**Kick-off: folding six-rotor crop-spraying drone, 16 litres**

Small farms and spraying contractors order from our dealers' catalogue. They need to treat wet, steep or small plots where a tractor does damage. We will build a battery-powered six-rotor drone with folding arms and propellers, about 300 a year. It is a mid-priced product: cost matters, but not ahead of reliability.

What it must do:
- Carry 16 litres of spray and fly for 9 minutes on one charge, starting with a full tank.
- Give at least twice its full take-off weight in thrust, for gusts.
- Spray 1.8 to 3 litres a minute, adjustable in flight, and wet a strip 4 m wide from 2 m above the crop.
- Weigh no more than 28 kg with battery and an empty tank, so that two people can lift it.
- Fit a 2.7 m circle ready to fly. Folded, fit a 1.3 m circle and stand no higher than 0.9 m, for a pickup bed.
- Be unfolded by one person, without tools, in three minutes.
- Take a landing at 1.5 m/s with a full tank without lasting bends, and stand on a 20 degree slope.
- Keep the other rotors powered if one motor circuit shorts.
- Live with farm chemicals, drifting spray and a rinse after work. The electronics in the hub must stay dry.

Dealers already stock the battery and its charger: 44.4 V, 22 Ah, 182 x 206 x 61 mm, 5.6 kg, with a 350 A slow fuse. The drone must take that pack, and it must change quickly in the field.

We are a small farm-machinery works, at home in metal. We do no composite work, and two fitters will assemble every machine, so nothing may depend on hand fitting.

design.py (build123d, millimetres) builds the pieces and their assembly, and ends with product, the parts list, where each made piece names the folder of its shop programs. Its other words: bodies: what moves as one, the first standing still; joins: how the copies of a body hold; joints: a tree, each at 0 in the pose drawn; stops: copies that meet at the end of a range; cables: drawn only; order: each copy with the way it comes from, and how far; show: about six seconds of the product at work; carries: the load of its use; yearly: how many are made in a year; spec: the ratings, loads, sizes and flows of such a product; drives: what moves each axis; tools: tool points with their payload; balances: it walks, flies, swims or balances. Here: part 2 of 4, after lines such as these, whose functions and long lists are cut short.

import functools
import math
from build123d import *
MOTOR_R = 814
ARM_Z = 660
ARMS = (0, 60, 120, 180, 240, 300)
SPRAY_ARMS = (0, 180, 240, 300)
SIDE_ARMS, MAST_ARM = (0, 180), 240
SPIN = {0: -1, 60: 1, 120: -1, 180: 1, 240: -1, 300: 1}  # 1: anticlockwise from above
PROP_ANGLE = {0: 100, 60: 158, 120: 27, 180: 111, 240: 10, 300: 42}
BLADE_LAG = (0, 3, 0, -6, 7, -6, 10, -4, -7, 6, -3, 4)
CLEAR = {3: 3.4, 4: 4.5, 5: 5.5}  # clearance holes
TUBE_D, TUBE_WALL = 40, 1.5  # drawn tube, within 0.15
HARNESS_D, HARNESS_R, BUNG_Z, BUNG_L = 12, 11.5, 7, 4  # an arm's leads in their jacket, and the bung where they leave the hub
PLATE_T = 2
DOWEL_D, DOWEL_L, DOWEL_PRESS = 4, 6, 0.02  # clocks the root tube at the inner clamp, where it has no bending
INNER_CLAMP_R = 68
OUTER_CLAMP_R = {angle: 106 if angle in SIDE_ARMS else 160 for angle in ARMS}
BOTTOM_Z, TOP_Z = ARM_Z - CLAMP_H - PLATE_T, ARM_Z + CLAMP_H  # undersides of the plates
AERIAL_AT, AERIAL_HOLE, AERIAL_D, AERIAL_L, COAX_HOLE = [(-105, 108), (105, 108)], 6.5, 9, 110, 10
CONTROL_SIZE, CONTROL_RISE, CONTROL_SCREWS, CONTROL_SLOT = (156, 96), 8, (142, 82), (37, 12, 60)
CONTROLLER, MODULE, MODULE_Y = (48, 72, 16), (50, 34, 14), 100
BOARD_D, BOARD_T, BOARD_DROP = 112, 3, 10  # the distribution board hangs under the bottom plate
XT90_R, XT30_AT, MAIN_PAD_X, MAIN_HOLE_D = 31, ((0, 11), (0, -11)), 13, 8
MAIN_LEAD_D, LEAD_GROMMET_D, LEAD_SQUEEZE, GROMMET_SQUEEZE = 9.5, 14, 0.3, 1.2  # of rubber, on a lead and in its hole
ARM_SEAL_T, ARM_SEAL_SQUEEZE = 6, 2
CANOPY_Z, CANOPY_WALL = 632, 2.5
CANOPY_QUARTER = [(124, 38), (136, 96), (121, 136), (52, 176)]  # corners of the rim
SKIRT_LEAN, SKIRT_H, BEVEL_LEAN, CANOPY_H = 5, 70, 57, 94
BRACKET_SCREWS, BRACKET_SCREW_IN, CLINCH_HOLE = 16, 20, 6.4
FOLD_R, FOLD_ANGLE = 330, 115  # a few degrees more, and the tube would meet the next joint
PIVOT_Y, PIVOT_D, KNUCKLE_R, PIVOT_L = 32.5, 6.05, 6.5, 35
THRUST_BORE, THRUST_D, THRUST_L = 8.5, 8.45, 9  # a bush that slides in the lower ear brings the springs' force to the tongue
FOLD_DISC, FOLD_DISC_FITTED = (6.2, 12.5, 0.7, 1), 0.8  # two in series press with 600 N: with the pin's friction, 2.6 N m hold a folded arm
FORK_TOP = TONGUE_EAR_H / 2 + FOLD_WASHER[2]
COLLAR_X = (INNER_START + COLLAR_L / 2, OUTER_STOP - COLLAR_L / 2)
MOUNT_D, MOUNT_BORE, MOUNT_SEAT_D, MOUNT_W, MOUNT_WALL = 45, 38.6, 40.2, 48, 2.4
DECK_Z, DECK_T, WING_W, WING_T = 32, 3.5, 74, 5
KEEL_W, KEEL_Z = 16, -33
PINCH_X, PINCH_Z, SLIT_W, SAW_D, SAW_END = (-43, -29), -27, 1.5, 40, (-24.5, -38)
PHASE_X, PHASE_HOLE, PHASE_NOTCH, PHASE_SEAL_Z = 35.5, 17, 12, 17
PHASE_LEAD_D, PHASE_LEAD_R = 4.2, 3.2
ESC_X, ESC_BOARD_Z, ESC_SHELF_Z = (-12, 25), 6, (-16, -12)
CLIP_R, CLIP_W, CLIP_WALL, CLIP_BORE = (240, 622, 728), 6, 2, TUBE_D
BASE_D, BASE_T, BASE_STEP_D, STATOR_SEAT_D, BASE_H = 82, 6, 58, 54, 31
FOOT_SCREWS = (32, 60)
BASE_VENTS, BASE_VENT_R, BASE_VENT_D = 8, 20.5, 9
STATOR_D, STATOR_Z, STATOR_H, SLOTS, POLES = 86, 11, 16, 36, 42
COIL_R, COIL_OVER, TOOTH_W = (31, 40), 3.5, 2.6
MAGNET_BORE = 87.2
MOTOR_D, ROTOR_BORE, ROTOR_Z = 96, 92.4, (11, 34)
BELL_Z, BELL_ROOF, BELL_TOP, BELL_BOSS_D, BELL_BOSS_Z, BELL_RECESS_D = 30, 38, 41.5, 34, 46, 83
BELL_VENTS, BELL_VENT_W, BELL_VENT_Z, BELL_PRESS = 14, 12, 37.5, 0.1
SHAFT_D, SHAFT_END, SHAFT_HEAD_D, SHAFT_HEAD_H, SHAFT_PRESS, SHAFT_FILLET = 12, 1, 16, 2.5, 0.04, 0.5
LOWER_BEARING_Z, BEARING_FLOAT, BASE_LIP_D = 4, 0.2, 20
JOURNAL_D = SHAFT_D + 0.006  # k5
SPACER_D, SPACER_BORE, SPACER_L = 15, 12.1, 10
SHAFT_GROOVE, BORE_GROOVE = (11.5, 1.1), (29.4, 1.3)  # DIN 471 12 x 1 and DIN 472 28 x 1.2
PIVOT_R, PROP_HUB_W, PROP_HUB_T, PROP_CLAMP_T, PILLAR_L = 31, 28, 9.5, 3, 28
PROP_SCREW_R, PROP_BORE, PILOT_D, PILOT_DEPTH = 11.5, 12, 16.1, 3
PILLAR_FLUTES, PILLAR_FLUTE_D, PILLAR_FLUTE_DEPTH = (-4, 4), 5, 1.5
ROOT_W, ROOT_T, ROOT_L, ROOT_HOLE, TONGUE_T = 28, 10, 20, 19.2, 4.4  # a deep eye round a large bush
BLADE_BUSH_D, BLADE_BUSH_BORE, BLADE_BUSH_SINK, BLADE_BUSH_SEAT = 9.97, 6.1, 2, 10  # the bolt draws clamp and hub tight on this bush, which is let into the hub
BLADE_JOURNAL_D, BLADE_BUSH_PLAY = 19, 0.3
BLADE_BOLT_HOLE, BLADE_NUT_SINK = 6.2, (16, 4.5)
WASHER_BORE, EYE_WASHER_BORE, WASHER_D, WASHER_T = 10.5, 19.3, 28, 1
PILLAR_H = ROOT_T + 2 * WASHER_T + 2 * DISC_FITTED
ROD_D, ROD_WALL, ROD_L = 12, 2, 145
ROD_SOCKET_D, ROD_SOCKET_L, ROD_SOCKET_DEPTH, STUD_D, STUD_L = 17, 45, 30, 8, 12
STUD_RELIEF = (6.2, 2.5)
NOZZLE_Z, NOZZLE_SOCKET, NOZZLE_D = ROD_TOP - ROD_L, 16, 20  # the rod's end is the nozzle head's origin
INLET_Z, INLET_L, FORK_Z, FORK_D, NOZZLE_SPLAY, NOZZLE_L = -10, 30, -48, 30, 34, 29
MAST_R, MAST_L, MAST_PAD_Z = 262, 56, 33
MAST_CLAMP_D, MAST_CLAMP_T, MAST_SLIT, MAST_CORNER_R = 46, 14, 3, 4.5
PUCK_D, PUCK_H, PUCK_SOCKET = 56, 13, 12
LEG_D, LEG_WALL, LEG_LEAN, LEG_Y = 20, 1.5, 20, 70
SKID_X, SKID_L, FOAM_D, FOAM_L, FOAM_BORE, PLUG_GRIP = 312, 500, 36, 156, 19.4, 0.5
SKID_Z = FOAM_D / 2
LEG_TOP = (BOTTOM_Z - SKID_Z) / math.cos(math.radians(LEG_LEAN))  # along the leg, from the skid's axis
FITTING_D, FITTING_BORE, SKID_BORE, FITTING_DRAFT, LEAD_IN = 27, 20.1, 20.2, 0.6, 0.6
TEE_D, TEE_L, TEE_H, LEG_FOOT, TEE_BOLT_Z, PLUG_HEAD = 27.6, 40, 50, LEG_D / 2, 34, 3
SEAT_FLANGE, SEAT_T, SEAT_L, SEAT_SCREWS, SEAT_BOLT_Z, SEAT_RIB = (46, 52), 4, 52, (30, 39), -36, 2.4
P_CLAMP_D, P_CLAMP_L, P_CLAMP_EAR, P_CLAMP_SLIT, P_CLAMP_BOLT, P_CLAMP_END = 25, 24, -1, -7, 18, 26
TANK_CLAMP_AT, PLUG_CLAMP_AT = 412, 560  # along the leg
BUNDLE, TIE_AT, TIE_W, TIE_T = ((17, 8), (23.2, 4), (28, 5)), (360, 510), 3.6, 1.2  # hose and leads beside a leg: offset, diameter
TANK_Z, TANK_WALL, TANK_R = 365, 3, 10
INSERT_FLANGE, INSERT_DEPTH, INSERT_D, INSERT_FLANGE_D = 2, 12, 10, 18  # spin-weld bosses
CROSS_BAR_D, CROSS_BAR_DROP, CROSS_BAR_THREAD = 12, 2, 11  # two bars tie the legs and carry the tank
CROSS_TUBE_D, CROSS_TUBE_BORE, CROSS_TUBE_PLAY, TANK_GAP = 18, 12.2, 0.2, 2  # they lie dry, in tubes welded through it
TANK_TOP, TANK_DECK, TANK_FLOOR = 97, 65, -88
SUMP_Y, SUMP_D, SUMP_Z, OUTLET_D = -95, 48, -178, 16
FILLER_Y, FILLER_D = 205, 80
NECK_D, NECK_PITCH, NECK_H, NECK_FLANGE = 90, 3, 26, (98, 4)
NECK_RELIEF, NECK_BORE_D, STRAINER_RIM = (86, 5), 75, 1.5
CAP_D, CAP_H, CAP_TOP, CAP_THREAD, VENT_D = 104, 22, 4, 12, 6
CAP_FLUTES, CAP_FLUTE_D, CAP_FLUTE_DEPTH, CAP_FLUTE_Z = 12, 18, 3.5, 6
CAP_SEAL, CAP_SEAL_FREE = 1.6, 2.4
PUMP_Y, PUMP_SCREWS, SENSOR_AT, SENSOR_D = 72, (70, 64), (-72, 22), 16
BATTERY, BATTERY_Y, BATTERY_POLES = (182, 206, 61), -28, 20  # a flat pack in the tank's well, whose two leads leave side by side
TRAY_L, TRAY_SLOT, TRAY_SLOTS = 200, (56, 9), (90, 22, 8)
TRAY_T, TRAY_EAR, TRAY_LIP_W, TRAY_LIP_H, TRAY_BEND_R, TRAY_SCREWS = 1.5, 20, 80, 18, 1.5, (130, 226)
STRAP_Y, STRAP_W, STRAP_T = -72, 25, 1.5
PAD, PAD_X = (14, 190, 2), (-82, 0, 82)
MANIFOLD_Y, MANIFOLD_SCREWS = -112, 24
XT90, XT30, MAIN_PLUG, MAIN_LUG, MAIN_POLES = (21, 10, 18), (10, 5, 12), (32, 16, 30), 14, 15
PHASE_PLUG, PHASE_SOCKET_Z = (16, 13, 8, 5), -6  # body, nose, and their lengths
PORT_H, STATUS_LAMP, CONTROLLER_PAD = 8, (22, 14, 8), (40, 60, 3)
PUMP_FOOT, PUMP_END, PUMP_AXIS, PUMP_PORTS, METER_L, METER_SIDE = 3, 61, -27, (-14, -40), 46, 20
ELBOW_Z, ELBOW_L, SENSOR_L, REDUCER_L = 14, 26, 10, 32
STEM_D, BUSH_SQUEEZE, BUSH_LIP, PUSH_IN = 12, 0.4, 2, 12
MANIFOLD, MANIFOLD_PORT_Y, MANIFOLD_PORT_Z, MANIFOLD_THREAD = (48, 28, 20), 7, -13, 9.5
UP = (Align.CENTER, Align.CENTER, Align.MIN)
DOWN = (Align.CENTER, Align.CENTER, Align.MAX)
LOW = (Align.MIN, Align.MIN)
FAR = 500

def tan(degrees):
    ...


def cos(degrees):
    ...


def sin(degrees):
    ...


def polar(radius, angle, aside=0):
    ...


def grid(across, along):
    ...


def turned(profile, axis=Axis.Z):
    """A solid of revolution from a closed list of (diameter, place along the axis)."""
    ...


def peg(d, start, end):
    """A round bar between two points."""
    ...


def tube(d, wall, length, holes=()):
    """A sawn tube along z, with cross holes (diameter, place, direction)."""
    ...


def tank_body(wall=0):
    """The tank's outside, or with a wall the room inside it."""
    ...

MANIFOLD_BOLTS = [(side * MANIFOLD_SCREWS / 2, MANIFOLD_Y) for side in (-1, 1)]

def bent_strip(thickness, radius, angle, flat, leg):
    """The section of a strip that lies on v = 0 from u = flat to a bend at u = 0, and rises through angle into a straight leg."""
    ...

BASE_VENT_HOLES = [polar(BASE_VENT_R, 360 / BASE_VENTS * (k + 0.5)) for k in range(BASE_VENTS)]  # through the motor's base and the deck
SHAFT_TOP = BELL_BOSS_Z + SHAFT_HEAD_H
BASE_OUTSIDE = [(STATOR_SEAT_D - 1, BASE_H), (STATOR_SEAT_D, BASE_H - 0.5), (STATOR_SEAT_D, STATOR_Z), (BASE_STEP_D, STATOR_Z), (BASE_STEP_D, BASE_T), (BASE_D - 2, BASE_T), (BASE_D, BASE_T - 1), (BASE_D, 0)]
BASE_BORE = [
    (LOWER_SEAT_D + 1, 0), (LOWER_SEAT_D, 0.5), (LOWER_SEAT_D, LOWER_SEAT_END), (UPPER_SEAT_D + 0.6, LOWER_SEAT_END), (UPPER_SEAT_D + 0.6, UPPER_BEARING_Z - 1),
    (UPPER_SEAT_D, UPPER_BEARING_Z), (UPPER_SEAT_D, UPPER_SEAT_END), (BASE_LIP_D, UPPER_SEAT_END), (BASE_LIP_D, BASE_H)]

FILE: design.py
BELL_SPIGOT = [(ROTOR_BORE - 1, BELL_Z), (ROTOR_BORE + BELL_PRESS, BELL_Z + 0.6), (ROTOR_BORE + BELL_PRESS, ROTOR_Z[1]), (MOTOR_D, ROTOR_Z[1])]
BELL_CROWN = [(BELL_BOSS_D, BELL_BOSS_Z), (BELL_BOSS_D, BELL_TOP), (MOTOR_D - 3, BELL_TOP), (MOTOR_D, BELL_TOP - 1.5)]
BELL_BORE = [(BELL_RECESS_D, BELL_Z), (BELL_RECESS_D, BELL_ROOF), (SHAFT_D, BELL_ROOF), (SHAFT_D, BELL_BOSS_Z - LEAD_IN), (SHAFT_D + 2 * LEAD_IN, BELL_BOSS_Z)]
PROP_SCREWS = [polar(PROP_SCREW_R, 45 + 90 * k) for k in range(4)]
SHAFT_OUTSIDE = [(SHAFT_D - 0.8, SHAFT_END), (JOURNAL_D, SHAFT_END + 0.4), (JOURNAL_D, BELL_ROOF), (SHAFT_D + SHAFT_PRESS, BELL_ROOF + 0.5), (SHAFT_D + SHAFT_PRESS, BELL_BOSS_Z), (SHAFT_HEAD_D, BELL_BOSS_Z), (SHAFT_HEAD_D, SHAFT_TOP)]


def groove(inner, outer, top, width):
    return turned([(inner, top), (outer, top), (outer, top - width), (inner, top - width)])


def make_motor_base():
    with BuildPart() as base:
        add(turned(BASE_OUTSIDE + BASE_BORE))
        add(groove(BASE_LIP_D, BORE_GROOVE[0], LOWER_BEARING_Z, BORE_GROOVE[1]), mode=Mode.SUBTRACT)
        for d, places in ((BASE_VENT_D, BASE_VENT_HOLES), (4, grid(*FOOT_SCREWS))):
            with Locations(*places):
                Hole(d / 2)
        with BuildSketch():  # the phase leads' notch, open to the rim so that it drains
            SlotCenterPoint((BASE_D / 2, 0), (PHASE_X, 0), PHASE_NOTCH)
        extrude(amount=BASE_T, mode=Mode.SUBTRACT)
    return base.part


def make_bell_cap():
    with BuildPart() as bell:
        add(turned(BELL_SPIGOT + BELL_CROWN[::-1] + BELL_BORE[::-1]))
        with BuildSketch(Plane.XY.offset(BELL_VENT_Z)):  # the posts between these slots are the motor's fan
            with PolarLocations((BELL_RECESS_D + MOTOR_D) / 4, BELL_VENTS):
                Rectangle(BELL_VENT_W, BELL_VENT_W)
        extrude(amount=BELL_Z - BELL_VENT_Z, mode=Mode.SUBTRACT)
        with Locations(*PROP_SCREWS):
            Hole(1.5)
    return bell.part


def make_rotor_ring():
    return turned([(ROTOR_BORE, ROTOR_Z[0]), (MOTOR_D, ROTOR_Z[0]), (MOTOR_D, ROTOR_Z[1]), (ROTOR_BORE + 0.6, ROTOR_Z[1]), (ROTOR_BORE, ROTOR_Z[1] - 0.3)])


def make_motor_shaft():
    with BuildPart() as shaft:
        add(turned([(0, SHAFT_END), *SHAFT_OUTSIDE, (0, SHAFT_TOP)]))
        fillet(shaft.edges().filter_by(GeomType.CIRCLE).filter_by_position(Axis.Z, BELL_BOSS_Z, BELL_BOSS_Z).sort_by(SortBy.RADIUS)[0], SHAFT_FILLET)
        add(groove(SHAFT_GROOVE[0], SHAFT_HEAD_D, LOWER_BEARING_Z, SHAFT_GROOVE[1]), mode=Mode.SUBTRACT)
    return shaft.part


def make_shaft_spacer():
    return tube(SPACER_D, (SPACER_D - SPACER_BORE) / 2, SPACER_L)


# ======== Propeller hub

PIVOTS = [(PIVOT_R, 0), (-PIVOT_R, 0)]
FLUTE_CENTRES = [(x, side * ((PROP_HUB_W + PILLAR_FLUTE_D) / 2 - PILLAR_FLUTE_DEPTH)) for side in (-1, 1) for x in PILLAR_FLUTES]


def prop_hub_plan():
    with BuildSketch() as plan:
        SlotCenterToCenter(2 * PIVOT_R, PROP_HUB_W)
    return plan.sketch


def make_prop_hub():
    with BuildPart() as hub:
        extrude(prop_hub_plan(), amount=PROP_HUB_T)
        Box(PILLAR_L, PROP_HUB_W, PROP_HUB_T + PILLAR_H, align=UP)
        with Locations(*[(x, y, PROP_HUB_T) for x, y in FLUTE_CENTRES]):
            Cylinder(PILLAR_FLUTE_D / 2, PILLAR_H, align=UP, mode=Mode.SUBTRACT)
        Cylinder(PILOT_D / 2, PILOT_DEPTH, align=UP, mode=Mode.SUBTRACT)  # centres on the shaft's head
        Hole(PROP_BORE / 2)
        with Locations(*PROP_SCREWS):
            Hole(CLEAR[3] / 2)
        with Locations(*[(x, y, PROP_HUB_T) for x, y in PIVOTS]):
            CounterBoreHole(BLADE_BOLT_HOLE / 2, BLADE_BUSH_SEAT / 2, BLADE_BUSH_SINK)
        with Locations(*PIVOTS):
            Cylinder(BLADE_NUT_SINK[0] / 2, BLADE_NUT_SINK[1], align=UP, mode=Mode.SUBTRACT)
    return hub.part


def make_prop_clamp():
    with BuildPart() as clamp:
        extrude(prop_hub_plan(), amount=PROP_CLAMP_T)
        Hole(PROP_BORE / 2)
        for d, places in ((CLEAR[3], PROP_SCREWS), (BLADE_BUSH_BORE, PIVOTS)):
            with Locations(*places):
                Hole(d / 2)
    return clamp.part


BLADE_JOURNAL_L = WASHER_T + ROOT_T - BLADE_BUSH_PLAY
BLADE_BUSH_NECK = [(BLADE_BUSH_D - 0.6, PILLAR_H), (BLADE_BUSH_D, PILLAR_H - 0.3), (BLADE_BUSH_D, BLADE_JOURNAL_L), (BLADE_JOURNAL_D - 1, BLADE_JOURNAL_L), (BLADE_JOURNAL_D, BLADE_JOURNAL_L - 0.5)]
BLADE_BUSH_FOOT = [(BLADE_BUSH_D - 0.6, BLADE_BUSH_PLAY - BLADE_BUSH_SINK), (BLADE_BUSH_D, 2 * BLADE_BUSH_PLAY - BLADE_BUSH_SINK), (BLADE_BUSH_D, 0), (BLADE_JOURNAL_D, 0)]


def make_blade_bush():
    """A spigot in the hub, a journal for the blade's eye, and a neck that guides the disc springs."""
    return turned([(BLADE_BUSH_BORE, PILLAR_H), *BLADE_BUSH_NECK, *BLADE_BUSH_FOOT[::-1], (BLADE_BUSH_BORE, BLADE_BUSH_FOOT[0][1])])


# ======== Drop rods and mast

ROD_SOCKET_STUD = [(STUD_D - 1.6, STUD_L), (STUD_D, STUD_L - 0.8), (STUD_D, 0), (ROD_SOCKET_D - 1, 0), (ROD_SOCKET_D, -0.5), (ROD_SOCKET_D, -ROD_SOCKET_L)]
ROD_SOCKET_BORE = [(ROD_D + 1.1, -ROD_SOCKET_L), (ROD_D + 0.1, 0.5 - ROD_SOCKET_L), (ROD_D + 0.1, ROD_SOCKET_DEPTH - ROD_SOCKET_L), (0, ROD_SOCKET_DEPTH - ROD_SOCKET_L)]


def make_rod_socket():
    with BuildPart() as socket:
        add(turned([(0, STUD_L), *ROD_SOCKET_STUD, *ROD_SOCKET_BORE]))
        add(groove(STUD_RELIEF[0], STUD_D + 1, STUD_RELIEF[1], STUD_RELIEF[1]), mode=Mode.SUBTRACT)
    return socket.part


def make_drop_rod():
    return tube(ROD_D, ROD_WALL, ROD_L, [(CLEAR[3], NOZZLE_SOCKET / 2, (0, 1, 0))])


def make_mast_tube():
    return tube(ROD_D, ROD_WALL, MAST_L)


def mast_clamp_outline():
    with BuildSketch() as outline:
        Circle(MAST_CLAMP_D / 2)
        Rectangle(ROD_SOCKET_D + 1, MAST_PAD_Z, align=(Align.CENTER, Align.MIN))
        Rectangle(KEEL_W, -KEEL_Z, align=(Align.CENTER, Align.MAX))
        fillet([v for v in outline.vertices() if TUBE_D / 4 < abs(v.Y) < MAST_CLAMP_D / 2], MAST_CORNER_R)
    return outline.sketch


def make_mast_clamp():
    with BuildPart() as clamp:
        with BuildSketch(Plane.YZ):
            add(mast_clamp_outline())
            Circle(TUBE_D / 2, mode=Mode.SUBTRACT)
            Rectangle(MAST_SLIT, -KEEL_Z, align=(Align.CENTER, Align.MAX), mode=Mode.SUBTRACT)
        extrude(amount=MAST_CLAMP_T / 2, both=True)
        add([peg(4, (0, -KEEL_W, PINCH_Z), (0, 0, PINCH_Z)), peg(CLEAR[4], (0, 0, PINCH_Z), (0, KEEL_W, PINCH_Z))], mode=Mode.SUBTRACT)
        Cylinder(STUD_D / 2, MAST_PAD_Z, align=UP, mode=Mode.SUBTRACT)
    return clamp.part


# ======== Landing gear; z runs up along the leg

SEAT_FACE = Plane((0, 0, 0), x_dir=(cos(LEG_LEAN), 0, -sin(LEG_LEAN)), z_dir=(sin(LEG_LEAN), 0, cos(LEG_LEAN)))
LEG_LENGTH = LEG_TOP - LEG_FOOT
LEG_HOLES = (TEE_BOLT_Z - LEG_FOOT, LEG_LENGTH + SEAT_BOLT_Z)
SKID_TUBE_L = SKID_L - 2 * PLUG_HEAD
SKID_HOLES = (SKID_TUBE_L / 2 - LEG_Y, SKID_TUBE_L / 2 + LEG_Y)
seat_radius = lambda z: FITTING_D / 2 + (z + SEAT_L) * tan(FITTING_DRAFT)


def make_leg():
    with BuildPart() as leg:
        add(tube(LEG_D, LEG_WALL, LEG_LENGTH + LEG_D, [(CLEAR[4], z, (0, 1, 0)) for z in LEG_HOLES]))
        split(bisect_by=Plane((0, 0, LEG_LENGTH), z_dir=SEAT_FACE.z_dir), keep=Keep.BOTTOM)  # mitred, to bear on the plate
    return leg.part


def make_skid():
    return tube(LEG_D, LEG_WALL, SKID_TUBE_L, [(CLEAR[4], z, (1, 0, 0)) for z in SKID_HOLES])


def make_skid_sleeve():
    return tube(FOAM_D, (FOAM_D - FOAM_BORE) / 2, FOAM_L)


def leg_seat_body():
    with BuildPart() as seat:
        with Locations((0, 0, -SEAT_L)):
            Cone(seat_radius(-SEAT_L), seat_radius(10), SEAT_L + 10, align=UP)
        for z, length, thick in ((10, SEAT_FLANGE[0] - 4, SEAT_RIB + 0.6), (-40, LEG_D + 4, SEAT_RIB - 0.6)):
            with BuildSketch(Plane.XY.offset(z)):
                Rectangle(length, thick)
        loft()
        split(bisect_by=SEAT_FACE, keep=Keep.BOTTOM)
        for drop, less in ((0, 0), (SEAT_T / cos(LEG_LEAN), 0.2)):
            with BuildSketch(Plane((0, 0, -drop), x_dir=SEAT_FACE.x_dir, z_dir=SEAT_FACE.z_dir)):
                RectangleRounded(SEAT_FLANGE[0] - 2 * less, SEAT_FLANGE[1] - 2 * less, 5 - less)
        loft()
    return seat.part


def make_leg_seat():
    with BuildPart() as seat:
        add(leg_seat_body())
        with Locations(Location((0, 0, -SEAT_L), (180, 0, 0))):
            CounterSinkHole(FITTING_BORE / 2, FITTING_BORE / 2 + LEAD_IN, counter_sink_angle=90)
        add(peg(CLEAR[4], (0, -FITTING_D, SEAT_BOLT_Z), (0, FITTING_D, SEAT_BOLT_Z)), mode=Mode.SUBTRACT)
        with Locations(SEAT_FACE.location):
            with Locations(*grid(*SEAT_SCREWS)):
                Cylinder(CLEAR[4] / 2, 3 * SEAT_T, mode=Mode.SUBTRACT)
    return seat.part


def skid_tee_body():
    with BuildPart() as tee:
        add(peg(TEE_D, (0, -TEE_L / 2, 0), (0, TEE_L / 2, 0)))
        Cylinder(FITTING_D / 2, TEE_H, align=UP, rotation=(0, 0, 90))
    return tee.part


def make_skid_tee():
    with BuildPart() as tee:
        add(skid_tee_body())
        add(peg(SKID_BORE, (0, -TEE_L, 0), (0, TEE_L, 0)), mode=Mode.SUBTRACT)
        with Locations((0, 0, TEE_H)):
            CounterSinkHole(FITTING_BORE / 2, FITTING_BORE / 2 + LEAD_IN, TEE_H, counter_sink_angle=90)
        with Locations(Location((0, -TEE_L / 2, 0), (90, 0, 0)), Location((0, TEE_L / 2, 0), (-90, 0, 0))):
            Cone(SKID_BORE / 2, SKID_BORE / 2 + LEAD_IN, LEAD_IN, align=DOWN, mode=Mode.SUBTRACT)
        add([peg(CLEAR[4], (0, -TEE_D, TEE_BOLT_Z), (0, TEE_D, TEE_BOLT_Z)), peg(CLEAR[4], (-TEE_D, 0, 0), (TEE_D, 0, 0))], mode=Mode.SUBTRACT)
    return tee.part


def leg_clamp_section():
    with BuildSketch() as section:
        Circle(P_CLAMP_D / 2)
        with Locations((-P_CLAMP_D / 2, 0)):
            Rectangle(P_CLAMP_D / 2 + P_CLAMP_EAR, P_CLAMP_END, align=LOW)
        Circle(LEG_D / 2, mode=Mode.SUBTRACT)
        fillet(section.vertices().group_by(Axis.Y)[-1], 0.6)
    return section.sketch


def make_leg_clamp():
    """One screw shuts it on the leg and holds a cross bar, or the battery socket, against its flat."""
    with BuildPart() as clamp:
        extrude(leg_clamp_section(), amount=P_CLAMP_L / 2, both=True)
        with Locations((P_CLAMP_SLIT, 0)):
            Box(SLIT_W, P_CLAMP_END, P_CLAMP_L, align=(Align.MIN, Align.MIN, Align.CENTER), mode=Mode.SUBTRACT)
        add(peg(CLEAR[5], (-P_CLAMP_D, P_CLAMP_BOLT, 0), (0, P_CLAMP_BOLT, 0)), mode=Mode.SUBTRACT)
    return clamp.part


# ======== Tank and its fittings

LEGS = [Rot(0, 0, turn) * Location((SKID_X, y, SKID_Z), (0, -LEG_LEAN, 0)) for turn in (0, 180) for y in (-LEG_Y, LEG_Y)]  # right rear first
TANK_CLAMPS = [leg * Pos(0, 0, TANK_CLAMP_AT) * Rot(180 * (k % 2 == 0), 0, 0) for k, leg in enumerate(LEGS)]
ON_FLAT = Location((-P_CLAMP_D / 2, P_CLAMP_BOLT, 0), (0, 90, 0))
BAR_END = (LEGS[1] * Pos(-P_CLAMP_D / 2, P_CLAMP_BOLT, TANK_CLAMP_AT - CROSS_BAR_DROP)).position  # tied by the bar, two clamps can't slide down their splayed legs
CROSS_BARS = [Pos(0, side * BAR_END.Y, BAR_END.Z) for side in (-1, 1)]
BAR_FACES = [Rot(0, 0, turn) * Location((BAR_END.X, 0, 0), (0, 90 - LEG_LEAN, 0)) for turn in (0, 180)]
TRAY_INSERTS = [Pos(x, BATTERY_Y + y, TANK_DECK) for x, y in grid(*TRAY_SCREWS)]
PUMP_INSERTS = [Location((x, PUMP_Y + y, TANK_FLOOR), (180, 0, 0)) for x, y in grid(*PUMP_SCREWS)]
OUTLET, SENSOR = Location((0, SUMP_Y, SUMP_Z), (180, 0, 0)), Location((*SENSOR_AT, TANK_FLOOR), (180, 0, 0))
TANK_HOLES = [(INSERT_D, at) for at in TRAY_INSERTS + PUMP_INSERTS] + [(OUTLET_D, OUTLET), (SENSOR_D, SENSOR)]
NECK_OUTSIDE = [(NECK_D - 3.6, NECK_H), (NECK_D, NECK_H - 1.8), (NECK_D, NECK_FLANGE[1]), (NECK_FLANGE[0], NECK_FLANGE[1]), (NECK_FLANGE[0], 0)]
NECK_SPIGOT = [(FILLER_D - 2 * LEAD_IN, -TANK_WALL), (FILLER_D, LEAD_IN - TANK_WALL), (FILLER_D, 0)]
NECK_BORE = [(FILLER_D, NECK_H), (FILLER_D, NECK_H - STRAINER_RIM), (NECK_BORE_D, NECK_H - STRAINER_RIM), (NECK_BORE_D, -TANK_WALL)]
CAP_OUTSIDE = [(CAP_D - 1, 0), (CAP_D, 0.5), (CAP_D, CAP_H - 2), (CAP_D - 4, CAP_H)]
CAP_ROOF = CAP_H - CAP_TOP


def make_tank():
    with BuildPart() as tank:
        add(tank_body())
        add(tank_body(TANK_WALL), mode=Mode.SUBTRACT)
        for d, at in TANK_HOLES + [(FILLER_D, Pos(0, FILLER_Y, TANK_DECK))]:
            with Locations(at):
                Cylinder(d / 2, 3 * TANK_WALL, mode=Mode.SUBTRACT)
        with Locations(*[Pos(0, 0, -TANK_Z) * at for at in CROSS_BARS]):
            Cylinder(CROSS_TUBE_D / 2, FAR, rotation=(0, 90, 0), mode=Mode.SUBTRACT)
    return tank.part


def make_cross_bar():
    with BuildPart() as bar:
        Cylinder(CROSS_BAR_D / 2, FAR, rotation=(0, 90, 0))
        for face in BAR_FACES:
            split(bisect_by=Plane(face), keep=Keep.BOTTOM)
            with Locations(face * Pos(-CROSS_BAR_DROP, 0, 0)):
                Cylinder(2.5, CROSS_BAR_THREAD, align=DOWN, mode=Mode.SUBTRACT)
    return bar.part


def make_cross_tube():
    with BuildPart() as pipe:
        with BuildSketch(Plane.YZ):
            Circle(CROSS_TUBE_D / 2)
            Circle(CROSS_TUBE_BORE / 2, mode=Mode.SUBTRACT)
        extrude(amount=FAR / 2, both=True)
        for face in BAR_FACES:
            split(bisect_by=Plane(face).offset(-CROSS_TUBE_PLAY), keep=Keep.BOTTOM)
    return pipe.part


def make_filler_neck():
    with BuildPart() as neck:
        add(turned(NECK_OUTSIDE + NECK_SPIGOT[::-1] + NECK_BORE[::-1]))
        add(groove(NECK_RELIEF[0], NECK_D + 1, NECK_FLANGE[1] + NECK_RELIEF[1], NECK_RELIEF[1]), mode=Mode.SUBTRACT)
    return neck.part


def make_filler_cap():
    with BuildPart() as cap:
        add(turned(CAP_OUTSIDE + [(VENT_D, CAP_H), (VENT_D, CAP_ROOF), (NECK_D + 1, CAP_ROOF), (NECK_D + 1, CAP_THREAD), (NECK_D, CAP_THREAD), (NECK_D, 0)]))
        with BuildSketch(Plane.XY.offset(CAP_FLUTE_Z)):
            with PolarLocations((CAP_D + CAP_FLUTE_D) / 2 - CAP_FLUTE_DEPTH, CAP_FLUTES):
                Circle(CAP_FLUTE_D / 2)
        extrude(amount=CAP_H, mode=Mode.SUBTRACT)
    return cap.part


TRAY_BEND_Y = BATTERY[1] / 2 + 2.5 - TRAY_BEND_R


def tray_plan():
    with BuildSketch() as plan:
        RectangleRounded(BATTERY[0], TRAY_L, 5)
        with Locations((-TRAY_SCREWS[0] / 2, 0), (TRAY_SCREWS[0] / 2, 0)):
            SlotCenterToCenter(TRAY_SCREWS[1], TRAY_EAR, rotation=90)
        Rectangle(TRAY_LIP_W, 2 * TRAY_BEND_Y)
        with GridLocations(TRAY_SLOTS[0], TRAY_SLOTS[1], 2, TRAY_SLOTS[2]):
            SlotOverall(*TRAY_SLOT, mode=Mode.SUBTRACT)
        with Locations(*grid(*TRAY_SCREWS)):
            Circle(CLEAR[4] / 2, mode=Mode.SUBTRACT)
    return plan.sketch


def make_battery_tray():
    with BuildPart() as tray:
        extrude(tray_plan(), amount=TRAY_T)
        with BuildSketch(Plane.YZ):
            with Locations((-TRAY_BEND_Y, 0)):
                add(bent_strip(TRAY_T, TRAY_BEND_R, 90, 1, TRAY_LIP_H - TRAY_BEND_R - TRAY_T))
            mirror(about=Plane.YZ)
        extrude(amount=TRAY_LIP_W / 2, both=True)
    return tray.part


# ======== Standard parts

CAP_HEADS = {3: (5.5, 2.5), 4: (7, 3)}  # ISO 4762: head, key
BUTTON_HEADS = {3: (5.7, 1.65, 2), 4: (7.6, 2.2, 2.5), 5: (9.5, 2.75, 3), 6: (10.5, 3.3, 4)}  # ISO 7380: head, height, key
LOCK_NUTS = {3: (5.5, 2.4, 4), 4: (7, 3.2, 5), 5: (8, 4.7, 6.2), 6: (10, 5.2, 7)}  # ISO 10511: flats, hexagon, height


def screw(d, length, head, top, key):
    with BuildPart() as part:
        add(turned([(0, -length), (0.77 * d, -length), (d, 0.12 * d - length), (d, 0), *head, (0, top)]))
        with BuildSketch(Plane.XY.offset(top)):
            RegularPolygon(key / 2, 6, major_radius=False)
        extrude(amount=-0.55 * top, mode=Mode.SUBTRACT)
    return part.part


@functools.cache
def cap_screw(d, length):
    head, key = CAP_HEADS[d]
    return screw(d, length, [(head, 0), (head, 0.9 * d), (0.9 * head, d)], d, key)


@functools.cache
def button_screw(d, length):
    head, top, key = BUTTON_HEADS[d]
    return screw(d, length, [(head, 0), (head, 0.15 * top), (0.9 * head, 0.4 * top), (0.7 * head, 0.75 * top), (0.41 * head, top)], top, key)


@functools.cache
def lock_nut(d):
    flats, hexagon, height = LOCK_NUTS[d]
    with BuildPart() as nut:
        with BuildSketch():
            RegularPolygon(flats / 2, 6, major_radius=False, rotation=30)
        extrude(amount=hexagon)
        with Locations((0, 0, hexagon)):
            Cone(0.47 * flats, 0.4 * flats, height - hexagon, align=UP)
        Hole(d / 2)
    return nut.part


def ring(bore, d, height):
    return tube(d, (d - bore) / 2, height)


def make_pivot_bolt():
    """ISO 7379, 6 mm with M5; its ground shoulder runs through both ears and the tongue."""
    shoulder = PIVOT_L
    with BuildPart() as part:
        add(turned([(0, -9.5), (4, -9.5), (5, -9), (5, -2.4), (3.86, -2.4), (3.86, 0), (6, 0), (6, shoulder), (10, shoulder), (10, shoulder + 4.1), (9.2, shoulder + 4.5), (0, shoulder + 4.5)]))
        with BuildSketch(Plane.XY.offset(shoulder + 4.5)):
            RegularPolygon(1.5, 6, major_radius=False)
        extrude(amount=-2.4, mode=Mode.SUBTRACT)
    return part.part


def make_disc_spring(bore, d, thick, free):
    """DIN 2093, drawn free, with its inner edge on z = 0."""
    return turned([(bore, 0), (bore, thick), (d, free), (d, free - thick)])


def make_dowel():
    with BuildPart() as dowel:
        Cylinder(DOWEL_D / 2, DOWEL_L, align=UP)
        chamfer(dowel.edges().filter_by(GeomType.CIRCLE), 0.4)
    return dowel.part


SHAFT_CLIP_T = 1  # ring thickness
SHAFT_CLIP_LUG = 3.3  # height of the lugs, across the ring
SHAFT_CLIP_B = 1.8  # ring's width opposite the gap
SHAFT_CLIP_HOLE = 1.7  # plier holes
SHAFT_CLIP_WIDE = 3.4  # width of a lug, along the ring
SHAFT_CLIP_GROOVE = 11.5  # groove diameter
SHAFT_CLIP_GAP = 3.3  # gap between the lugs, fitted


def make_shaft_clip_ring():
    inner = SHAFT_CLIP_GROOVE / 2  # it sits on the groove's floor
    across = SHAFT_CLIP_GAP / 2 + SHAFT_CLIP_WIDE / 2  # from the middle to a plier hole
    with BuildPart() as ring:
        with BuildSketch() as flat:
            with Locations((0, 0.2 * SHAFT_CLIP_B)):
                Circle(inner + 0.8 * SHAFT_CLIP_B)  # off centre: the ring thins towards its lugs
            with Locations((-across, -0.6 * inner), (across, -0.6 * inner)):
                Rectangle(SHAFT_CLIP_WIDE, inner + SHAFT_CLIP_LUG, align=(Align.CENTER, Align.MAX))
            Circle(inner + SHAFT_CLIP_LUG, mode=Mode.INTERSECT)
            Circle(inner, mode=Mode.SUBTRACT)
            Rectangle(SHAFT_CLIP_GAP, inner + 2 * SHAFT_CLIP_LUG, align=(Align.CENTER, Align.MAX), mode=Mode.SUBTRACT)
            fillet(flat.vertices(), 0.15 * SHAFT_CLIP_B)
            down = math.sqrt((inner + SHAFT_CLIP_LUG - SHAFT_CLIP_HOLE) ** 2 - across**2)
            with Locations((-across, -down), (across, -down)):
                Circle(SHAFT_CLIP_HOLE / 2, mode=Mode.SUBTRACT)  # for the pliers
        extrude(amount=SHAFT_CLIP_T)
    return ring.part


BORE_CLIP_T = 1.2  # ring thickness
BORE_CLIP_LUG = 4.8  # height of the lugs, across the ring
BORE_CLIP_B = 2.9  # ring's width opposite the gap
BORE_CLIP_HOLE = 2  # plier holes
BORE_CLIP_GROOVE = 29.4  # groove diameter
BORE_CLIP_GAP = 5.4  # gap between the lugs, fitted


def make_bore_clip_ring():
    outer = BORE_CLIP_GROOVE / 2  # it presses on the groove's floor
    reach, across = outer - BORE_CLIP_LUG + BORE_CLIP_HOLE, BORE_CLIP_GAP / 2 + BORE_CLIP_HOLE  # a plier hole from the middle of the ring, and of the gap
    turn = math.asin(across / reach)
    with BuildPart() as ring:
        with BuildSketch() as flat:
            Circle(outer + BORE_CLIP_B)
            with Locations((0, -0.2 * BORE_CLIP_B)):
                Circle(outer - 0.8 * BORE_CLIP_B, mode=Mode.SUBTRACT)  # off centre: the ring thins towards its lugs
            with Locations(Location((0, 0, 0), (0, 0, math.degrees(turn)))):
                with Locations((-BORE_CLIP_GAP / 4, -outer)):
                    Rectangle(2 * BORE_CLIP_HOLE + BORE_CLIP_GAP / 2, 2 * BORE_CLIP_LUG)
            mirror(about=Plane.YZ)
            Circle(outer, mode=Mode.INTERSECT)
            Rectangle(BORE_CLIP_GAP, 2 * outer, align=(Align.CENTER, Align.MAX), mode=Mode.SUBTRACT)
            fillet(flat.vertices(), 0.2 * BORE_CLIP_B)
            with Locations(*[(side * across, -reach * math.cos(turn)) for side in (-1, 1)]):
                Circle(BORE_CLIP_HOLE / 2, mode=Mode.SUBTRACT)  # for the pliers
        extrude(amount=BORE_CLIP_T)
    return ring.part


def make_standoff(length):
    with BuildPart() as standoff:
        with BuildSketch():
            RegularPolygon(2.75, 6, major_radius=False, rotation=30)
            Circle(1.5, mode=Mode.SUBTRACT)
        extrude(amount=length)
    return standoff.part


def make_clinch_nut():
    return turned([(5, -0.9), (CLINCH_HOLE, -0.9), (CLINCH_HOLE, 0), (8.7, 0), (8.7, 2), (5, 2)])


def make_tank_insert():
    """Its flange is spin-welded to the tank all round, and its thread is blind, so that the tank stays tight."""
    floor = INSERT_FLANGE - INSERT_DEPTH
    return turned([(4, INSERT_FLANGE), (INSERT_FLANGE_D, INSERT_FLANGE), (INSERT_FLANGE_D, 0), (INSERT_D, 0), (INSERT_D, floor - 2), (0, floor - 2), (0, floor), (4, floor)])


def make_grommet(hole, panel, *leads):
    """leads: offset and diameter of each lead that it grips."""
    with BuildPart() as grommet:
        add(turned([(0, -2), (hole + 4, -2), (hole + 4, 0), (hole + GROMMET_SQUEEZE, 0), (hole + GROMMET_SQUEEZE, panel), (hole + 3, panel), (hole - 1, panel + 2), (0, panel + 2)]))
        for y, d in leads:
            with Locations((0, y)):
                Hole((d - LEAD_SQUEEZE) / 2)
    return grommet.part


def make_tube_bung():
    """Shuts a root tube's mouth and grips the harness; z runs into the tube, y upward. Its slit is left out"""
    body = TUBE_D - 2 * TUBE_WALL + GROMMET_SQUEEZE
    with BuildPart() as bung:
        add(turned([(0, -1.5), (TUBE_D, -1.5), (TUBE_D, 0), (body, 0), (body, BUNG_L - 1), (body - 2, BUNG_L), (body - 5, BUNG_L), (body - 5, 1), (0, 1)]))
        with Locations((0, BUNG_Z)):
            Cylinder(HARNESS_D / 2 + 2, BUNG_L, align=UP)
            Hole((HARNESS_D - LEAD_SQUEEZE) / 2)
    return bung.part


PHASE_LEADS = [polar(PHASE_LEAD_R, turn) for turn in (0, 120, 240)]


def make_phase_sleeve():
    """Sits on the three phase leads and shuts their hole in the mount; z = 0 is the deck."""
    body, foot = PHASE_HOLE + 4 * BUSH_SQUEEZE, PHASE_SEAL_Z - DECK_Z
    with BuildPart() as sleeve:
        add(turned([(0, 0), (body, 0), (body, foot + 1.5), (body - 3, foot), (0, foot)]))
        with Locations(*PHASE_LEADS):
            Hole((PHASE_LEAD_D - LEAD_SQUEEZE) / 2)
    return sleeve.part


def make_canopy_knob():
    with BuildPart() as knob:
        with BuildSketch(Plane.XY.offset(8)) as star:
            Circle(12.5)
            with PolarLocations(14, 7):
                Circle(3.75, mode=Mode.SUBTRACT)
            fillet(star.vertices(), 1.5)
        extrude(amount=8)
        chamfer(knob.edges().group_by(Axis.Z)[-1], 0.8)
        Cylinder(6, 8, align=UP)
        Cylinder(2.5, 10, align=DOWN)
    return knob.part


def tie_loop(more):
    offset, d = BUNDLE[-1]
    leg, lead = (0, LEG_D / 2 + more), (-offset, d / 2 + 0.2 + more)
    lean = math.degrees(math.asin((leg[1] - lead[1]) / offset))
    with BuildSketch() as loop:
        for y, radius in (leg, lead):
            with Locations((0, y)):
                Circle(radius)
        Polygon(*[(side * radius * cos(lean), y - radius * sin(lean)) for side, (y, radius) in ((1, leg), (-1, leg), (-1, lead), (1, lead))], align=None)
    return loop.sketch


def make_cable_tie():
    """Closed round a leg and the bundle beside it."""
    with BuildPart() as tie:
        extrude(tie_loop(TIE_T), amount=TIE_W / 2, both=True)
        extrude(tie_loop(0), amount=TIE_W / 2, both=True, mode=Mode.SUBTRACT)
        with Locations((0, LEG_D / 2 + TIE_T / 2, 0)):
            Box(5, 4, 6, align=(Align.CENTER, Align.MIN, Align.CENTER))
    return tie.part

def make_skid_plug():
    bore = LEG_D - 2 * LEG_WALL
    ribs = [corner for z in (-2.4, -4.8, -7.2, -9.6) for corner in ((bore - 2.4, z + 0.9), (bore + PLUG_GRIP, z + 0.9), (bore + PLUG_GRIP, z), (bore - 2.4, z))]
    return turned([(0, PLUG_HEAD), (LEG_D - 2.4, PLUG_HEAD), (LEG_D, PLUG_HEAD - 1.2), (LEG_D, 0), (bore - 2.4, 0), *ribs, (bore - 2.4, -11), (bore - 4.8, -11), (bore - 4.8, 0), (0, 0)])




def stator_stack():
    with BuildSketch() as stack:
        Circle(STATOR_D / 2)
        Circle(STATOR_D / 2 - 1.6, mode=Mode.SUBTRACT)
        with BuildSketch(mode=Mode.SUBTRACT):
            with PolarLocations(STATOR_D / 2, SLOTS, 180 / SLOTS):
                Rectangle(6, 1.6)
        with PolarLocations(sum(COIL_R) / 2, SLOTS):
            Rectangle(COIL_R[1] - COIL_R[0] + 4, TOOTH_W)
        Circle(COIL_R[0] - 0.5)
        Circle(STATOR_SEAT_D / 2 + 0.03, mode=Mode.SUBTRACT)
    return stack.sketch


def make_stator():
    with BuildPart() as stator:
        with BuildSketch(Plane.XY.offset(STATOR_Z)):
            add(stator_stack())
        extrude(amount=STATOR_H)
    return stator.part


def make_winding():
    with BuildPart() as winding:
        with BuildSketch(Plane.XY.offset(STATOR_Z - COIL_OVER)):
            Circle(COIL_R[1] - 0.5)
            Circle(COIL_R[0] + 0.5, mode=Mode.SUBTRACT)
        extrude(amount=1)
        with Locations((0, 0, STATOR_Z + STATOR_H / 2)):
            with PolarLocations(sum(COIL_R) / 2, SLOTS):
                Box(COIL_R[1] - COIL_R[0], 2 * TOOTH_W, STATOR_H + 2 * COIL_OVER)
                Box(COIL_R[1] - COIL_R[0], TOOTH_W, STATOR_H, mode=Mode.SUBTRACT)
    return winding.part


def make_magnet_ring():
    with BuildPart() as magnets:
        with BuildSketch(Plane.XY.offset(STATOR_Z)):
            Circle(ROTOR_BORE / 2 - 0.05)
            Circle(MAGNET_BORE / 2, mode=Mode.SUBTRACT)
            with PolarLocations(MAGNET_BORE / 2, POLES):
                Rectangle(3.6, 1.2, mode=Mode.SUBTRACT)
        extrude(amount=STATOR_H)
    return magnets.part


def keyed_round(d):
    with BuildSketch() as outline:
        Circle(d / 2)
        with Locations((-d / 2, 0)):
            Rectangle(3, d, mode=Mode.SUBTRACT)
    return outline.sketch


def make_speed_controller():
    """Potted board with a round aluminium back that lies in the mount's bore. Its capacitors reach into the tube; the motor's socket and the lamp stand on a shelf at the open end."""
    (start, end), (shelf, shelf_top), (body, nose, _, nose_l) = ESC_X, ESC_SHELF_Z, PHASE_PLUG
    lamp = PHASE_X + body / 2 + 1
    with BuildPart() as controller:
        with BuildSketch(Plane.YZ.offset(start)):
            Circle(MOUNT_BORE / 2 - 0.05)
            with Locations((0, ESC_BOARD_Z)):
                Rectangle(MOUNT_BORE, MOUNT_BORE, align=(Align.CENTER, Align.MIN), mode=Mode.INTERSECT)
            Polygon((-17, ESC_BOARD_Z), (-17, -7), (-9, shelf), (9, shelf), (17, -7), (17, ESC_BOARD_Z), align=None)
        extrude(amount=end - start)
        add([peg(10, (start - 22, y, -8), (start, y, -8)) for y in (-5.5, 5.5)])
        with Locations((end, 0, shelf)):
            Box(lamp + 2 - end, 18, shelf_top - shelf, align=(Align.MIN, Align.CENTER, Align.MIN))
        with Locations((lamp, 0, shelf)):
            Box(2, 18, PHASE_SOCKET_Z - shelf, align=(Align.MIN, Align.CENTER, Align.MIN))
        add([peg(5, (lamp + 2, y, -10), (lamp + 4, y, -10)) for y in (-6, 0, 6)])
        add(peg(body, (PHASE_X, 0, shelf_top), (PHASE_X, 0, PHASE_SOCKET_Z)))
        with BuildSketch(Plane((PHASE_X, 0, PHASE_SOCKET_Z))):
            add(keyed_round(nose))
        extrude(amount=-nose_l, mode=Mode.SUBTRACT)
    return controller.part


def make_phase_plug():
    body, nose, body_l, nose_l = PHASE_PLUG
    with BuildPart() as plug:
        Cylinder(body / 2, body_l, align=UP)
        extrude(keyed_round(nose + 0.04), amount=-nose_l)
        chamfer(plug.edges().group_by(Axis.Z)[0], 0.8)
    return plug.part


def make_aerial():
    """A dipole whip that hangs from the plate's underside at z = 0, on a bulkhead socket with its seal and nut."""
    stud = AERIAL_HOLE - 0.15
    return turned([(0, -AERIAL_L), (AERIAL_D - 4, -AERIAL_L), (AERIAL_D - 2, 2 - AERIAL_L), (AERIAL_D, -14), (AERIAL_D + 1, -14), (AERIAL_D + 1, 0), (stud, 0), (stud, PLATE_T + 7), (0, PLATE_T + 7)])


def make_aerial_nut():
    with BuildPart() as nut:
        with BuildSketch():
            RegularPolygon(4, 6, major_radius=False)
            Circle((AERIAL_HOLE - 0.15) / 2, mode=Mode.SUBTRACT)
        extrude(amount=2)
    return nut.part


def power_socket(width, depth, height):
    """Chamfered on one side, so that its plug goes in one way only."""
    with BuildPart() as socket:
        extrude(plug_outline(width, depth), amount=height)
        with BuildSketch(Plane.XY.offset(height)):
            add(plug_outline(width - 2, depth - 2))
        extrude(amount=-height / 2, mode=Mode.SUBTRACT)
    return socket.part


def power_plug(width, depth, height):
    with BuildPart() as plug:
        extrude(plug_outline(width, depth), amount=height / 2)
        extrude(plug_outline(width - 1.96, depth - 1.96), amount=-height / 2)
    return plug.part


def plug_outline(width, depth):
    with BuildSketch() as outline:
        Rectangle(depth, width)
        chamfer(outline.vertices().group_by(Axis.Y)[0], depth / 4)
    return outline.sketch


def make_main_socket():
    width, depth, height = MAIN_PLUG
    with BuildPart() as socket:
        add(power_socket(width, depth, height))
        with Locations((0, width / 2, height / 4)):  # a lug with an M5 bush
            Box(depth, MAIN_LUG, height / 2, align=(Align.CENTER, Align.MIN, Align.CENTER))
        add(peg(5, (-depth, width / 2 + MAIN_LUG / 2, height / 4), (depth, width / 2 + MAIN_LUG / 2, height / 4)), mode=Mode.SUBTRACT)
    return socket.part


def cased_unit(size, corner=4):
    with BuildPart() as case:
        with BuildSketch():
            RectangleRounded(size[0], size[1], corner)
        extrude(amount=size[2])
        chamfer(case.edges().group_by(Axis.Z)[-1], corner / 4)
    return case.part


def make_flight_controller():
    with BuildPart() as case:
        add(cased_unit(CONTROLLER))
        with Locations((0, 0, PORT_H)):  # a row of sockets along each side
            with GridLocations(CONTROLLER[0], 8, 2, 7):
                Box(4, 6, 6, mode=Mode.SUBTRACT)
    return case.part


def make_satellite_puck():
    with BuildPart() as puck:
        with Locations((0, 0, 2)):
            Cylinder(PUCK_D / 2, PUCK_H, align=UP)
        fillet(puck.edges().group_by(Axis.Z)[-1], 6)
    return puck.part


def make_puck_foot():
    return turned([(0, 0), (ROD_D + 0.1, 0), (ROD_D + 0.1, -PUCK_SOCKET), (ROD_SOCKET_D, -PUCK_SOCKET), (ROD_SOCKET_D, -4), (PUCK_D - 4, -2), (PUCK_D, 2), (0, 2)])


def make_battery():
    with BuildPart() as pack:
        Box(*BATTERY, align=UP)
        fillet(pack.edges(), 5)
    return pack.part


def make_pad(size):
    with BuildPart() as pad:
        Box(*size, align=UP)
    return pad.part


def make_battery_strap():
    with BuildPart() as strap:
        with BuildSketch(Plane.XZ) as loop:
            Rectangle(BATTERY[0] + 2 * STRAP_T, BATTERY[2] + PAD[2] + TRAY_T + 2 * STRAP_T, align=(Align.CENTER, Align.MIN))
            fillet(loop.vertices().group_by(Axis.Y)[-1], 5 + STRAP_T)
            with BuildSketch(Plane.XZ, mode=Mode.SUBTRACT) as inside:
                with Locations((0, STRAP_T)):
                    Rectangle(BATTERY[0], BATTERY[2] + PAD[2] + TRAY_T, align=(Align.CENTER, Align.MIN))
                fillet(inside.vertices().group_by(Axis.Y)[-1], 5)
        extrude(amount=STRAP_W / 2, both=True)
    return strap.part


def make_pump():
    """Hangs from its foot on z = 0: motor, crank case and valve head in a row along x."""
    with BuildPart() as pump:
        with BuildSketch():
            RectangleRounded(PUMP_SCREWS[0] + 14, PUMP_SCREWS[1] + 12, 5)
            with Locations(*grid(*PUMP_SCREWS)):
                Circle(CLEAR[4] / 2, mode=Mode.SUBTRACT)
        extrude(amount=-PUMP_FOOT)
        add(peg(50, (-PUMP_END, 0, PUMP_AXIS), (-8, 0, PUMP_AXIS)))
        with BuildSketch(Plane.YZ.offset(-8)):
            with Locations((0, PUMP_AXIS)):
                RectangleRounded(52, 50, 8)
        extrude(amount=PUMP_END - 4)
        add(peg(16, (PUMP_END - 24, 0, PUMP_AXIS), (PUMP_END - 24, 0, PUMP_AXIS - 34)))  # the bypass valve, from outlet back to inlet
        for z in PUMP_PORTS:
            add(peg(19, (PUMP_END - 12, 0, z), (PUMP_END, 0, z)))
            add(peg(12, (PUMP_END - 16, 0, z), (PUMP_END, 0, z)), mode=Mode.SUBTRACT)
        with Locations((0, 0, PUMP_AXIS)):
            add(turned([(0, -PUMP_END), (8.06, -PUMP_END), (8.06, -52.1), (37, -52.1), (37, -14), (8.06, -14), (8.06, -2), (26, -2), (26, 16), (0, 16)], Axis.X), mode=Mode.SUBTRACT)
    return pump.part


def make_pump_rotor():
    with BuildPart() as rotor:
        add(turned([(0, 1 - PUMP_END), (8, 1 - PUMP_END), (8, -52), (36, -52), (36, -14.1), (8, -14.1), (8, 2), (0, 2)], Axis.X))
        add(peg(19, (2, 0, 2), (12, 0, 2)))  # the eccentric that works the diaphragm
    return rotor.part


def make_flow_meter():
    with BuildPart() as meter:
        add(turned([(7, -16), (12, -16), (12, 0), (19, 0), (19, METER_L), (12, METER_L), (12, METER_L - 12), (7, METER_L - 12)], Axis.X))
        add(peg(24, (METER_L / 2 - 2, 4, 0), (METER_L / 2 - 2, METER_SIDE, 0)))
    return meter.part


BUSH_END = -TANK_WALL - BUSH_LIP
BARB = [(STEM_D - 1, BUSH_END - 3), (STEM_D + 1, BUSH_END), (STEM_D, BUSH_END), (STEM_D, BUSH_LIP)]


def make_tank_bush():
    """A top-hat seal; the stem in it squeezes its wall by a sixth. z points out of the tank."""
    bore = STEM_D - 2 * BUSH_SQUEEZE
    return turned([(bore, BUSH_LIP), (OUTLET_D + 8, BUSH_LIP), (OUTLET_D + 8, 0), (OUTLET_D, 0), (OUTLET_D, -TANK_WALL), (OUTLET_D + 2, -TANK_WALL), (OUTLET_D - 1, BUSH_END), (bore, BUSH_END)])


def make_tank_elbow():
    with BuildPart() as elbow:
        add(turned([(0, BARB[0][1]), *BARB, (19, BUSH_LIP), (19, ELBOW_Z + 10), (0, ELBOW_Z + 10)]))
        add(peg(18, (0, 0, ELBOW_Z), (ELBOW_L, 0, ELBOW_Z)))
        add([peg(9, (0, 0, BARB[0][1]), (0, 0, ELBOW_Z + 5)), peg(8, (0, 0, ELBOW_Z), (ELBOW_L, 0, ELBOW_Z)), peg(12, (ELBOW_L - PUSH_IN, 0, ELBOW_Z), (ELBOW_L, 0, ELBOW_Z))], mode=Mode.SUBTRACT)
    return elbow.part


def make_level_switch():
    return turned([(0, -38), (8, -38), (8, -32), (15, -32), (15, -14), (8, -14), (8, BARB[0][1]), *BARB, (19, BUSH_LIP), (19, 5), (12, 5), (12, SENSOR_L), (0, SENSOR_L)])


def make_vent_valve():
    """A duckbill that lets air in as the tank empties, and no liquid out; drawn open."""
    body = VENT_D + 2 * BUSH_SQUEEZE
    return turned([(3, 1.2), (10, 1.2), (10, 0), (body, 0), (body, -CAP_TOP), (body + 1, -CAP_TOP), (3.6, -CAP_TOP - 7), (2.6, -CAP_TOP - 7), (3, -CAP_TOP)])


def make_strainer():
    return turned([(0, -60), (62, -60), (73, 0), (FILLER_D - 0.6, 0), (FILLER_D - 0.6, STRAINER_RIM), (71.5, STRAINER_RIM), (60.5, -59), (0, -59)])


def make_manifold():
    width, depth, height = MANIFOLD
    with BuildPart() as manifold:
        Box(width, depth, height, align=DOWN)
        fillet(manifold.edges().filter_by(Axis.X), 3)
        add(peg(16, (0, 0, -height), (0, 0, -height - 6)))
        for y in (-MANIFOLD_PORT_Y, MANIFOLD_PORT_Y):
            add(peg(8, (-width, y, MANIFOLD_PORT_Z), (width, y, MANIFOLD_PORT_Z)), mode=Mode.SUBTRACT)
        add([peg(9, (0, 0, -height - 6), (0, 0, MANIFOLD_PORT_Z + 3)), *(peg(4, (x, 0, 0), (x, 0, -MANIFOLD_THREAD)) for x, y in MANIFOLD_BOLTS)], mode=Mode.SUBTRACT)
    return manifold.part


def make_reducer(large, small):
    half = REDUCER_L / 2
    return turned([(large, -half), (large + 5, -half), (large + 5, -2), (small + 4, 0), (small + 5, 2), (small + 5, half), (small, half), (small, 2), (small - 2, 2), (small - 2, -2), (large, -2)])


NOZZLE_OUTLETS = [Pos(0, 0, FORK_Z) * Rot(180 + side * NOZZLE_SPLAY, 0, 0) * Pos(0, 0, NOZZLE_L) for side in (-1, 1)]


def make_nozzle_body():
    """A socket for the rod, the inlet and its drip valve toward the hub, and a fork with two splayed outlets."""
    with BuildPart() as body:
        add(turned([(0, 0), (ROD_D + 0.1, 0), (ROD_D + 0.1, NOZZLE_SOCKET), (NOZZLE_D, NOZZLE_SOCKET), (NOZZLE_D, INLET_Z - 12), (15, INLET_Z - 14), (15, FORK_Z), (0, FORK_Z)]))
        with Locations((0, 0, INLET_Z)):
            add(turned([(0, 0), (15, 0), (15, -11), (25, -11), (25, 7 - INLET_L), (13, 4 - INLET_L), (13, -INLET_L), (0, -INLET_L)], Axis.X))
        with Locations((0, 0, FORK_Z + 2)):
            add(turned([(0, -10), (FORK_D - 6, -10), (FORK_D, -7), (FORK_D, 7), (FORK_D - 6, 10), (0, 10)], Axis.X))
        ends = [at.position for at in NOZZLE_OUTLETS]
        add([peg(15, (0, 0, FORK_Z), end) for end in ends])
        add([peg(6, (0, 0, INLET_Z + 4), (0, 0, FORK_Z - 2)), *(peg(4, (0, 0, FORK_Z), end) for end in ends)], mode=Mode.SUBTRACT)
        add([peg(4, (0, 0, INLET_Z), (-INLET_L, 0, INLET_Z)), peg(6, (12 - INLET_L, 0, INLET_Z), (-INLET_L, 0, INLET_Z))], mode=Mode.SUBTRACT)
        add(peg(CLEAR[3], (0, -ROD_D, NOZZLE_SOCKET / 2), (0, ROD_D, NOZZLE_SOCKET / 2)), mode=Mode.SUBTRACT)
    return body.part


def make_nozzle_cap():
    with BuildPart() as cap:
        add(turned([(15, -4), (24, -4), (24, 11), (18, 15), (9, 15), (9, 2), (15, 2)]))
        with Locations((0, -13, 3), (0, 13, 3)):  # wings
            Box(5, 5, 14)
    return cap.part


def make_nozzle_tip():
    with BuildPart() as tip:
        add(turned([(4, 0), (15, 0), (15, 2), (9, 2), (9, 15), (7, 17), (0.7, 17), (0.7, 14), (4, 13)]))
        with Locations((0, 0, 17)):
            Box(10, 1, 3, mode=Mode.SUBTRACT)  # the slot that spreads the fan, along x
    return tip.part


# ======== Where everything stands

FLIP = Rot(180, 0, 0)
ALONG_X, TOWARD_HUB = Plane.YZ.location, Rot(0, 0, 180) * Plane.YZ.location  # z along the arm, y up
TUBE_ALONG_X = Rot(0, 90, 0)
ARM = {angle: Pos(0, 0, ARM_Z) * Rot(0, 0, angle) for angle in ARMS}
FOLDS = [ARM[angle] * Pos(FOLD_R, 0, 0) for angle in ARMS]
PODS = [ARM[angle] * Pos(MOTOR_R, 0, 0) for angle in ARMS]
SPRAY_PODS = [PODS[ARMS.index(angle)] for angle in SPRAY_ARMS]
MOTORS = [pod * Pos(0, 0, DECK_Z) for pod in PODS]
ROTORS = [motor * Rot(0, 0, PROP_ANGLE[angle] - angle) for motor, angle in zip(MOTORS, ARMS)]
PROPS = [rotor * Pos(0, 0, BELL_BOSS_Z) for rotor in ROTORS]
BLADE_SEATS = [prop * Rot(0, 0, turn) * Pos(PIVOT_R, 0, PROP_HUB_T) for prop in PROPS for turn in (0, 180)]
BLADES = [seat * Pos(0, 0, WASHER_T) * Rot(0, 0, lag) for seat, lag in zip(BLADE_SEATS, BLADE_LAG)]
BLADE_SPIN = [SPIN[angle] for angle in ARMS for _ in PIVOTS]
NOZZLES = [pod * Pos(0, 0, NOZZLE_Z) for pod in SPRAY_PODS]
OUTLETS = [at * outlet for at in NOZZLES for outlet in NOZZLE_OUTLETS]
# each tip is turned in its cap until its fan lies across the line of flight; the two fans of a head lean fore and aft, clear of each other
TIPS = [Plane(at.position, x_dir=Vector(1, 0, 0).project_to_plane(Plane(at)), z_dir=Plane(at).z_dir).location for at in OUTLETS]
COLLARS = [fold * Pos(x, 0, 0) for fold in FOLDS for x in COLLAR_X]
FOLD_PIVOTS = [fold * Pos(0, PIVOT_Y, 0) for fold in FOLDS]
FOLD_SPRING_Z = -FORK_TOP - THRUST_L - FOLD_DISC_FITTED  # where the two discs meet
CLAMPS = [ARM[angle] * Pos(r, 0, 0) for angle in ARMS for r in (INNER_CLAMP_R, OUTER_CLAMP_R[angle])]
ARCH_AT = {angle: CANOPY_QUARTER[0][0] if angle in SIDE_ARMS else Vector(CANOPY_QUARTER[-1]).dot(Vector(polar(1, ARMS[1]))) for angle in ARMS}
ARM_SEALS = [ARM[angle] * Location((ARCH_AT[angle], 0, CANOPY_Z - ARM_Z), (0, -SKIRT_LEAN, 0)) * ALONG_X * Pos(0, 0, -(CANOPY_WALL + ARM_SEAL_T) / 2) for angle in ARMS]
CLIPS = [(angle, r) for angle in ARMS for r in CLIP_R if angle in SPRAY_ARMS or r == CLIP_R[-1]]
CLIP_SEATS = [ARM[angle] * Pos(r, 0, 0) for angle, r in CLIPS]
MAST = ARM[MAST_ARM] * Pos(MAST_R, 0, 0)
MAST_FOOT_Z = MAST_PAD_Z + ROD_SOCKET_L - ROD_SOCKET_DEPTH
PUCK = MAST * Pos(0, 0, MAST_FOOT_Z + MAST_L)
ENDS = [Rot(0, 0, 0), Rot(0, 0, 180)]  # tail and nose, or right and left
SKIDS = [end * Location((SKID_X, 0, SKID_Z), (0, -LEG_LEAN, 0)) for end in ENDS]
SEATS = [leg * Pos(0, 0, LEG_TOP) for leg in LEGS]
TANK = Pos(0, 0, TANK_Z)
NECK = TANK * Pos(0, FILLER_Y, TANK_DECK)
CAP = NECK * Pos(0, 0, NECK_H + CAP_SEAL - CAP_ROOF)
PUMP = TANK * Pos(0, PUMP_Y, TANK_FLOOR - INSERT_FLANGE)
METER = PUMP * Pos(PUMP_END, 0, PUMP_PORTS[0])
PLUG_CLAMP = LEGS[0] * Pos(0, 0, PLUG_CLAMP_AT) * Rot(0, 0, 90) * FLIP
MAIN_SOCKET = PLUG_CLAMP * Location((-P_CLAMP_D / 2 - MAIN_PLUG[1] / 2, P_CLAMP_BOLT + (MAIN_PLUG[0] + MAIN_LUG) / 2, -MAIN_PLUG[2] / 4), (0, 0, 180))
BOARD_Z = BOTTOM_Z - BOARD_DROP  # its upper face
XT90S = [Rot(0, 0, angle) * Pos(XT90_R, 0, BOARD_Z) for angle in ARMS]
XT30S = [Location((x, y, BOARD_Z), (0, 0, 90)) for x, y in XT30_AT]
TOP = TOP_Z + PLATE_T
CONTROL_Z = TOP + CONTROL_RISE + PLATE_T
MANIFOLD_AT = Pos(0, MANIFOLD_Y, BOTTOM_Z)
REDUCER_TILT, REDUCER_AT = 148, (-44, 0, -78)  # in the arm's hose, from the motor's axis
REDUCERS = [pod * Location(REDUCER_AT, (0, REDUCER_TILT, 0)) for pod in SPRAY_PODS]
MAIN_REDUCER = Plane((-88, -112, 198), z_dir=(-2, 0, 1)).location


def across(at, radius, way):
    """The places of a bolt and its nut on both sides of a round fitting."""
    return [at * Plane(Vector(way) * radius * side, z_dir=Vector(way) * side).location for side in (1, -1)]


GEAR_BOLTS = [across(seat * Pos(0, 0, SEAT_BOLT_Z), seat_radius(SEAT_BOLT_Z + 3), (0, (-1) ** (k + 1), 0)) for k, seat in enumerate(SEATS)]
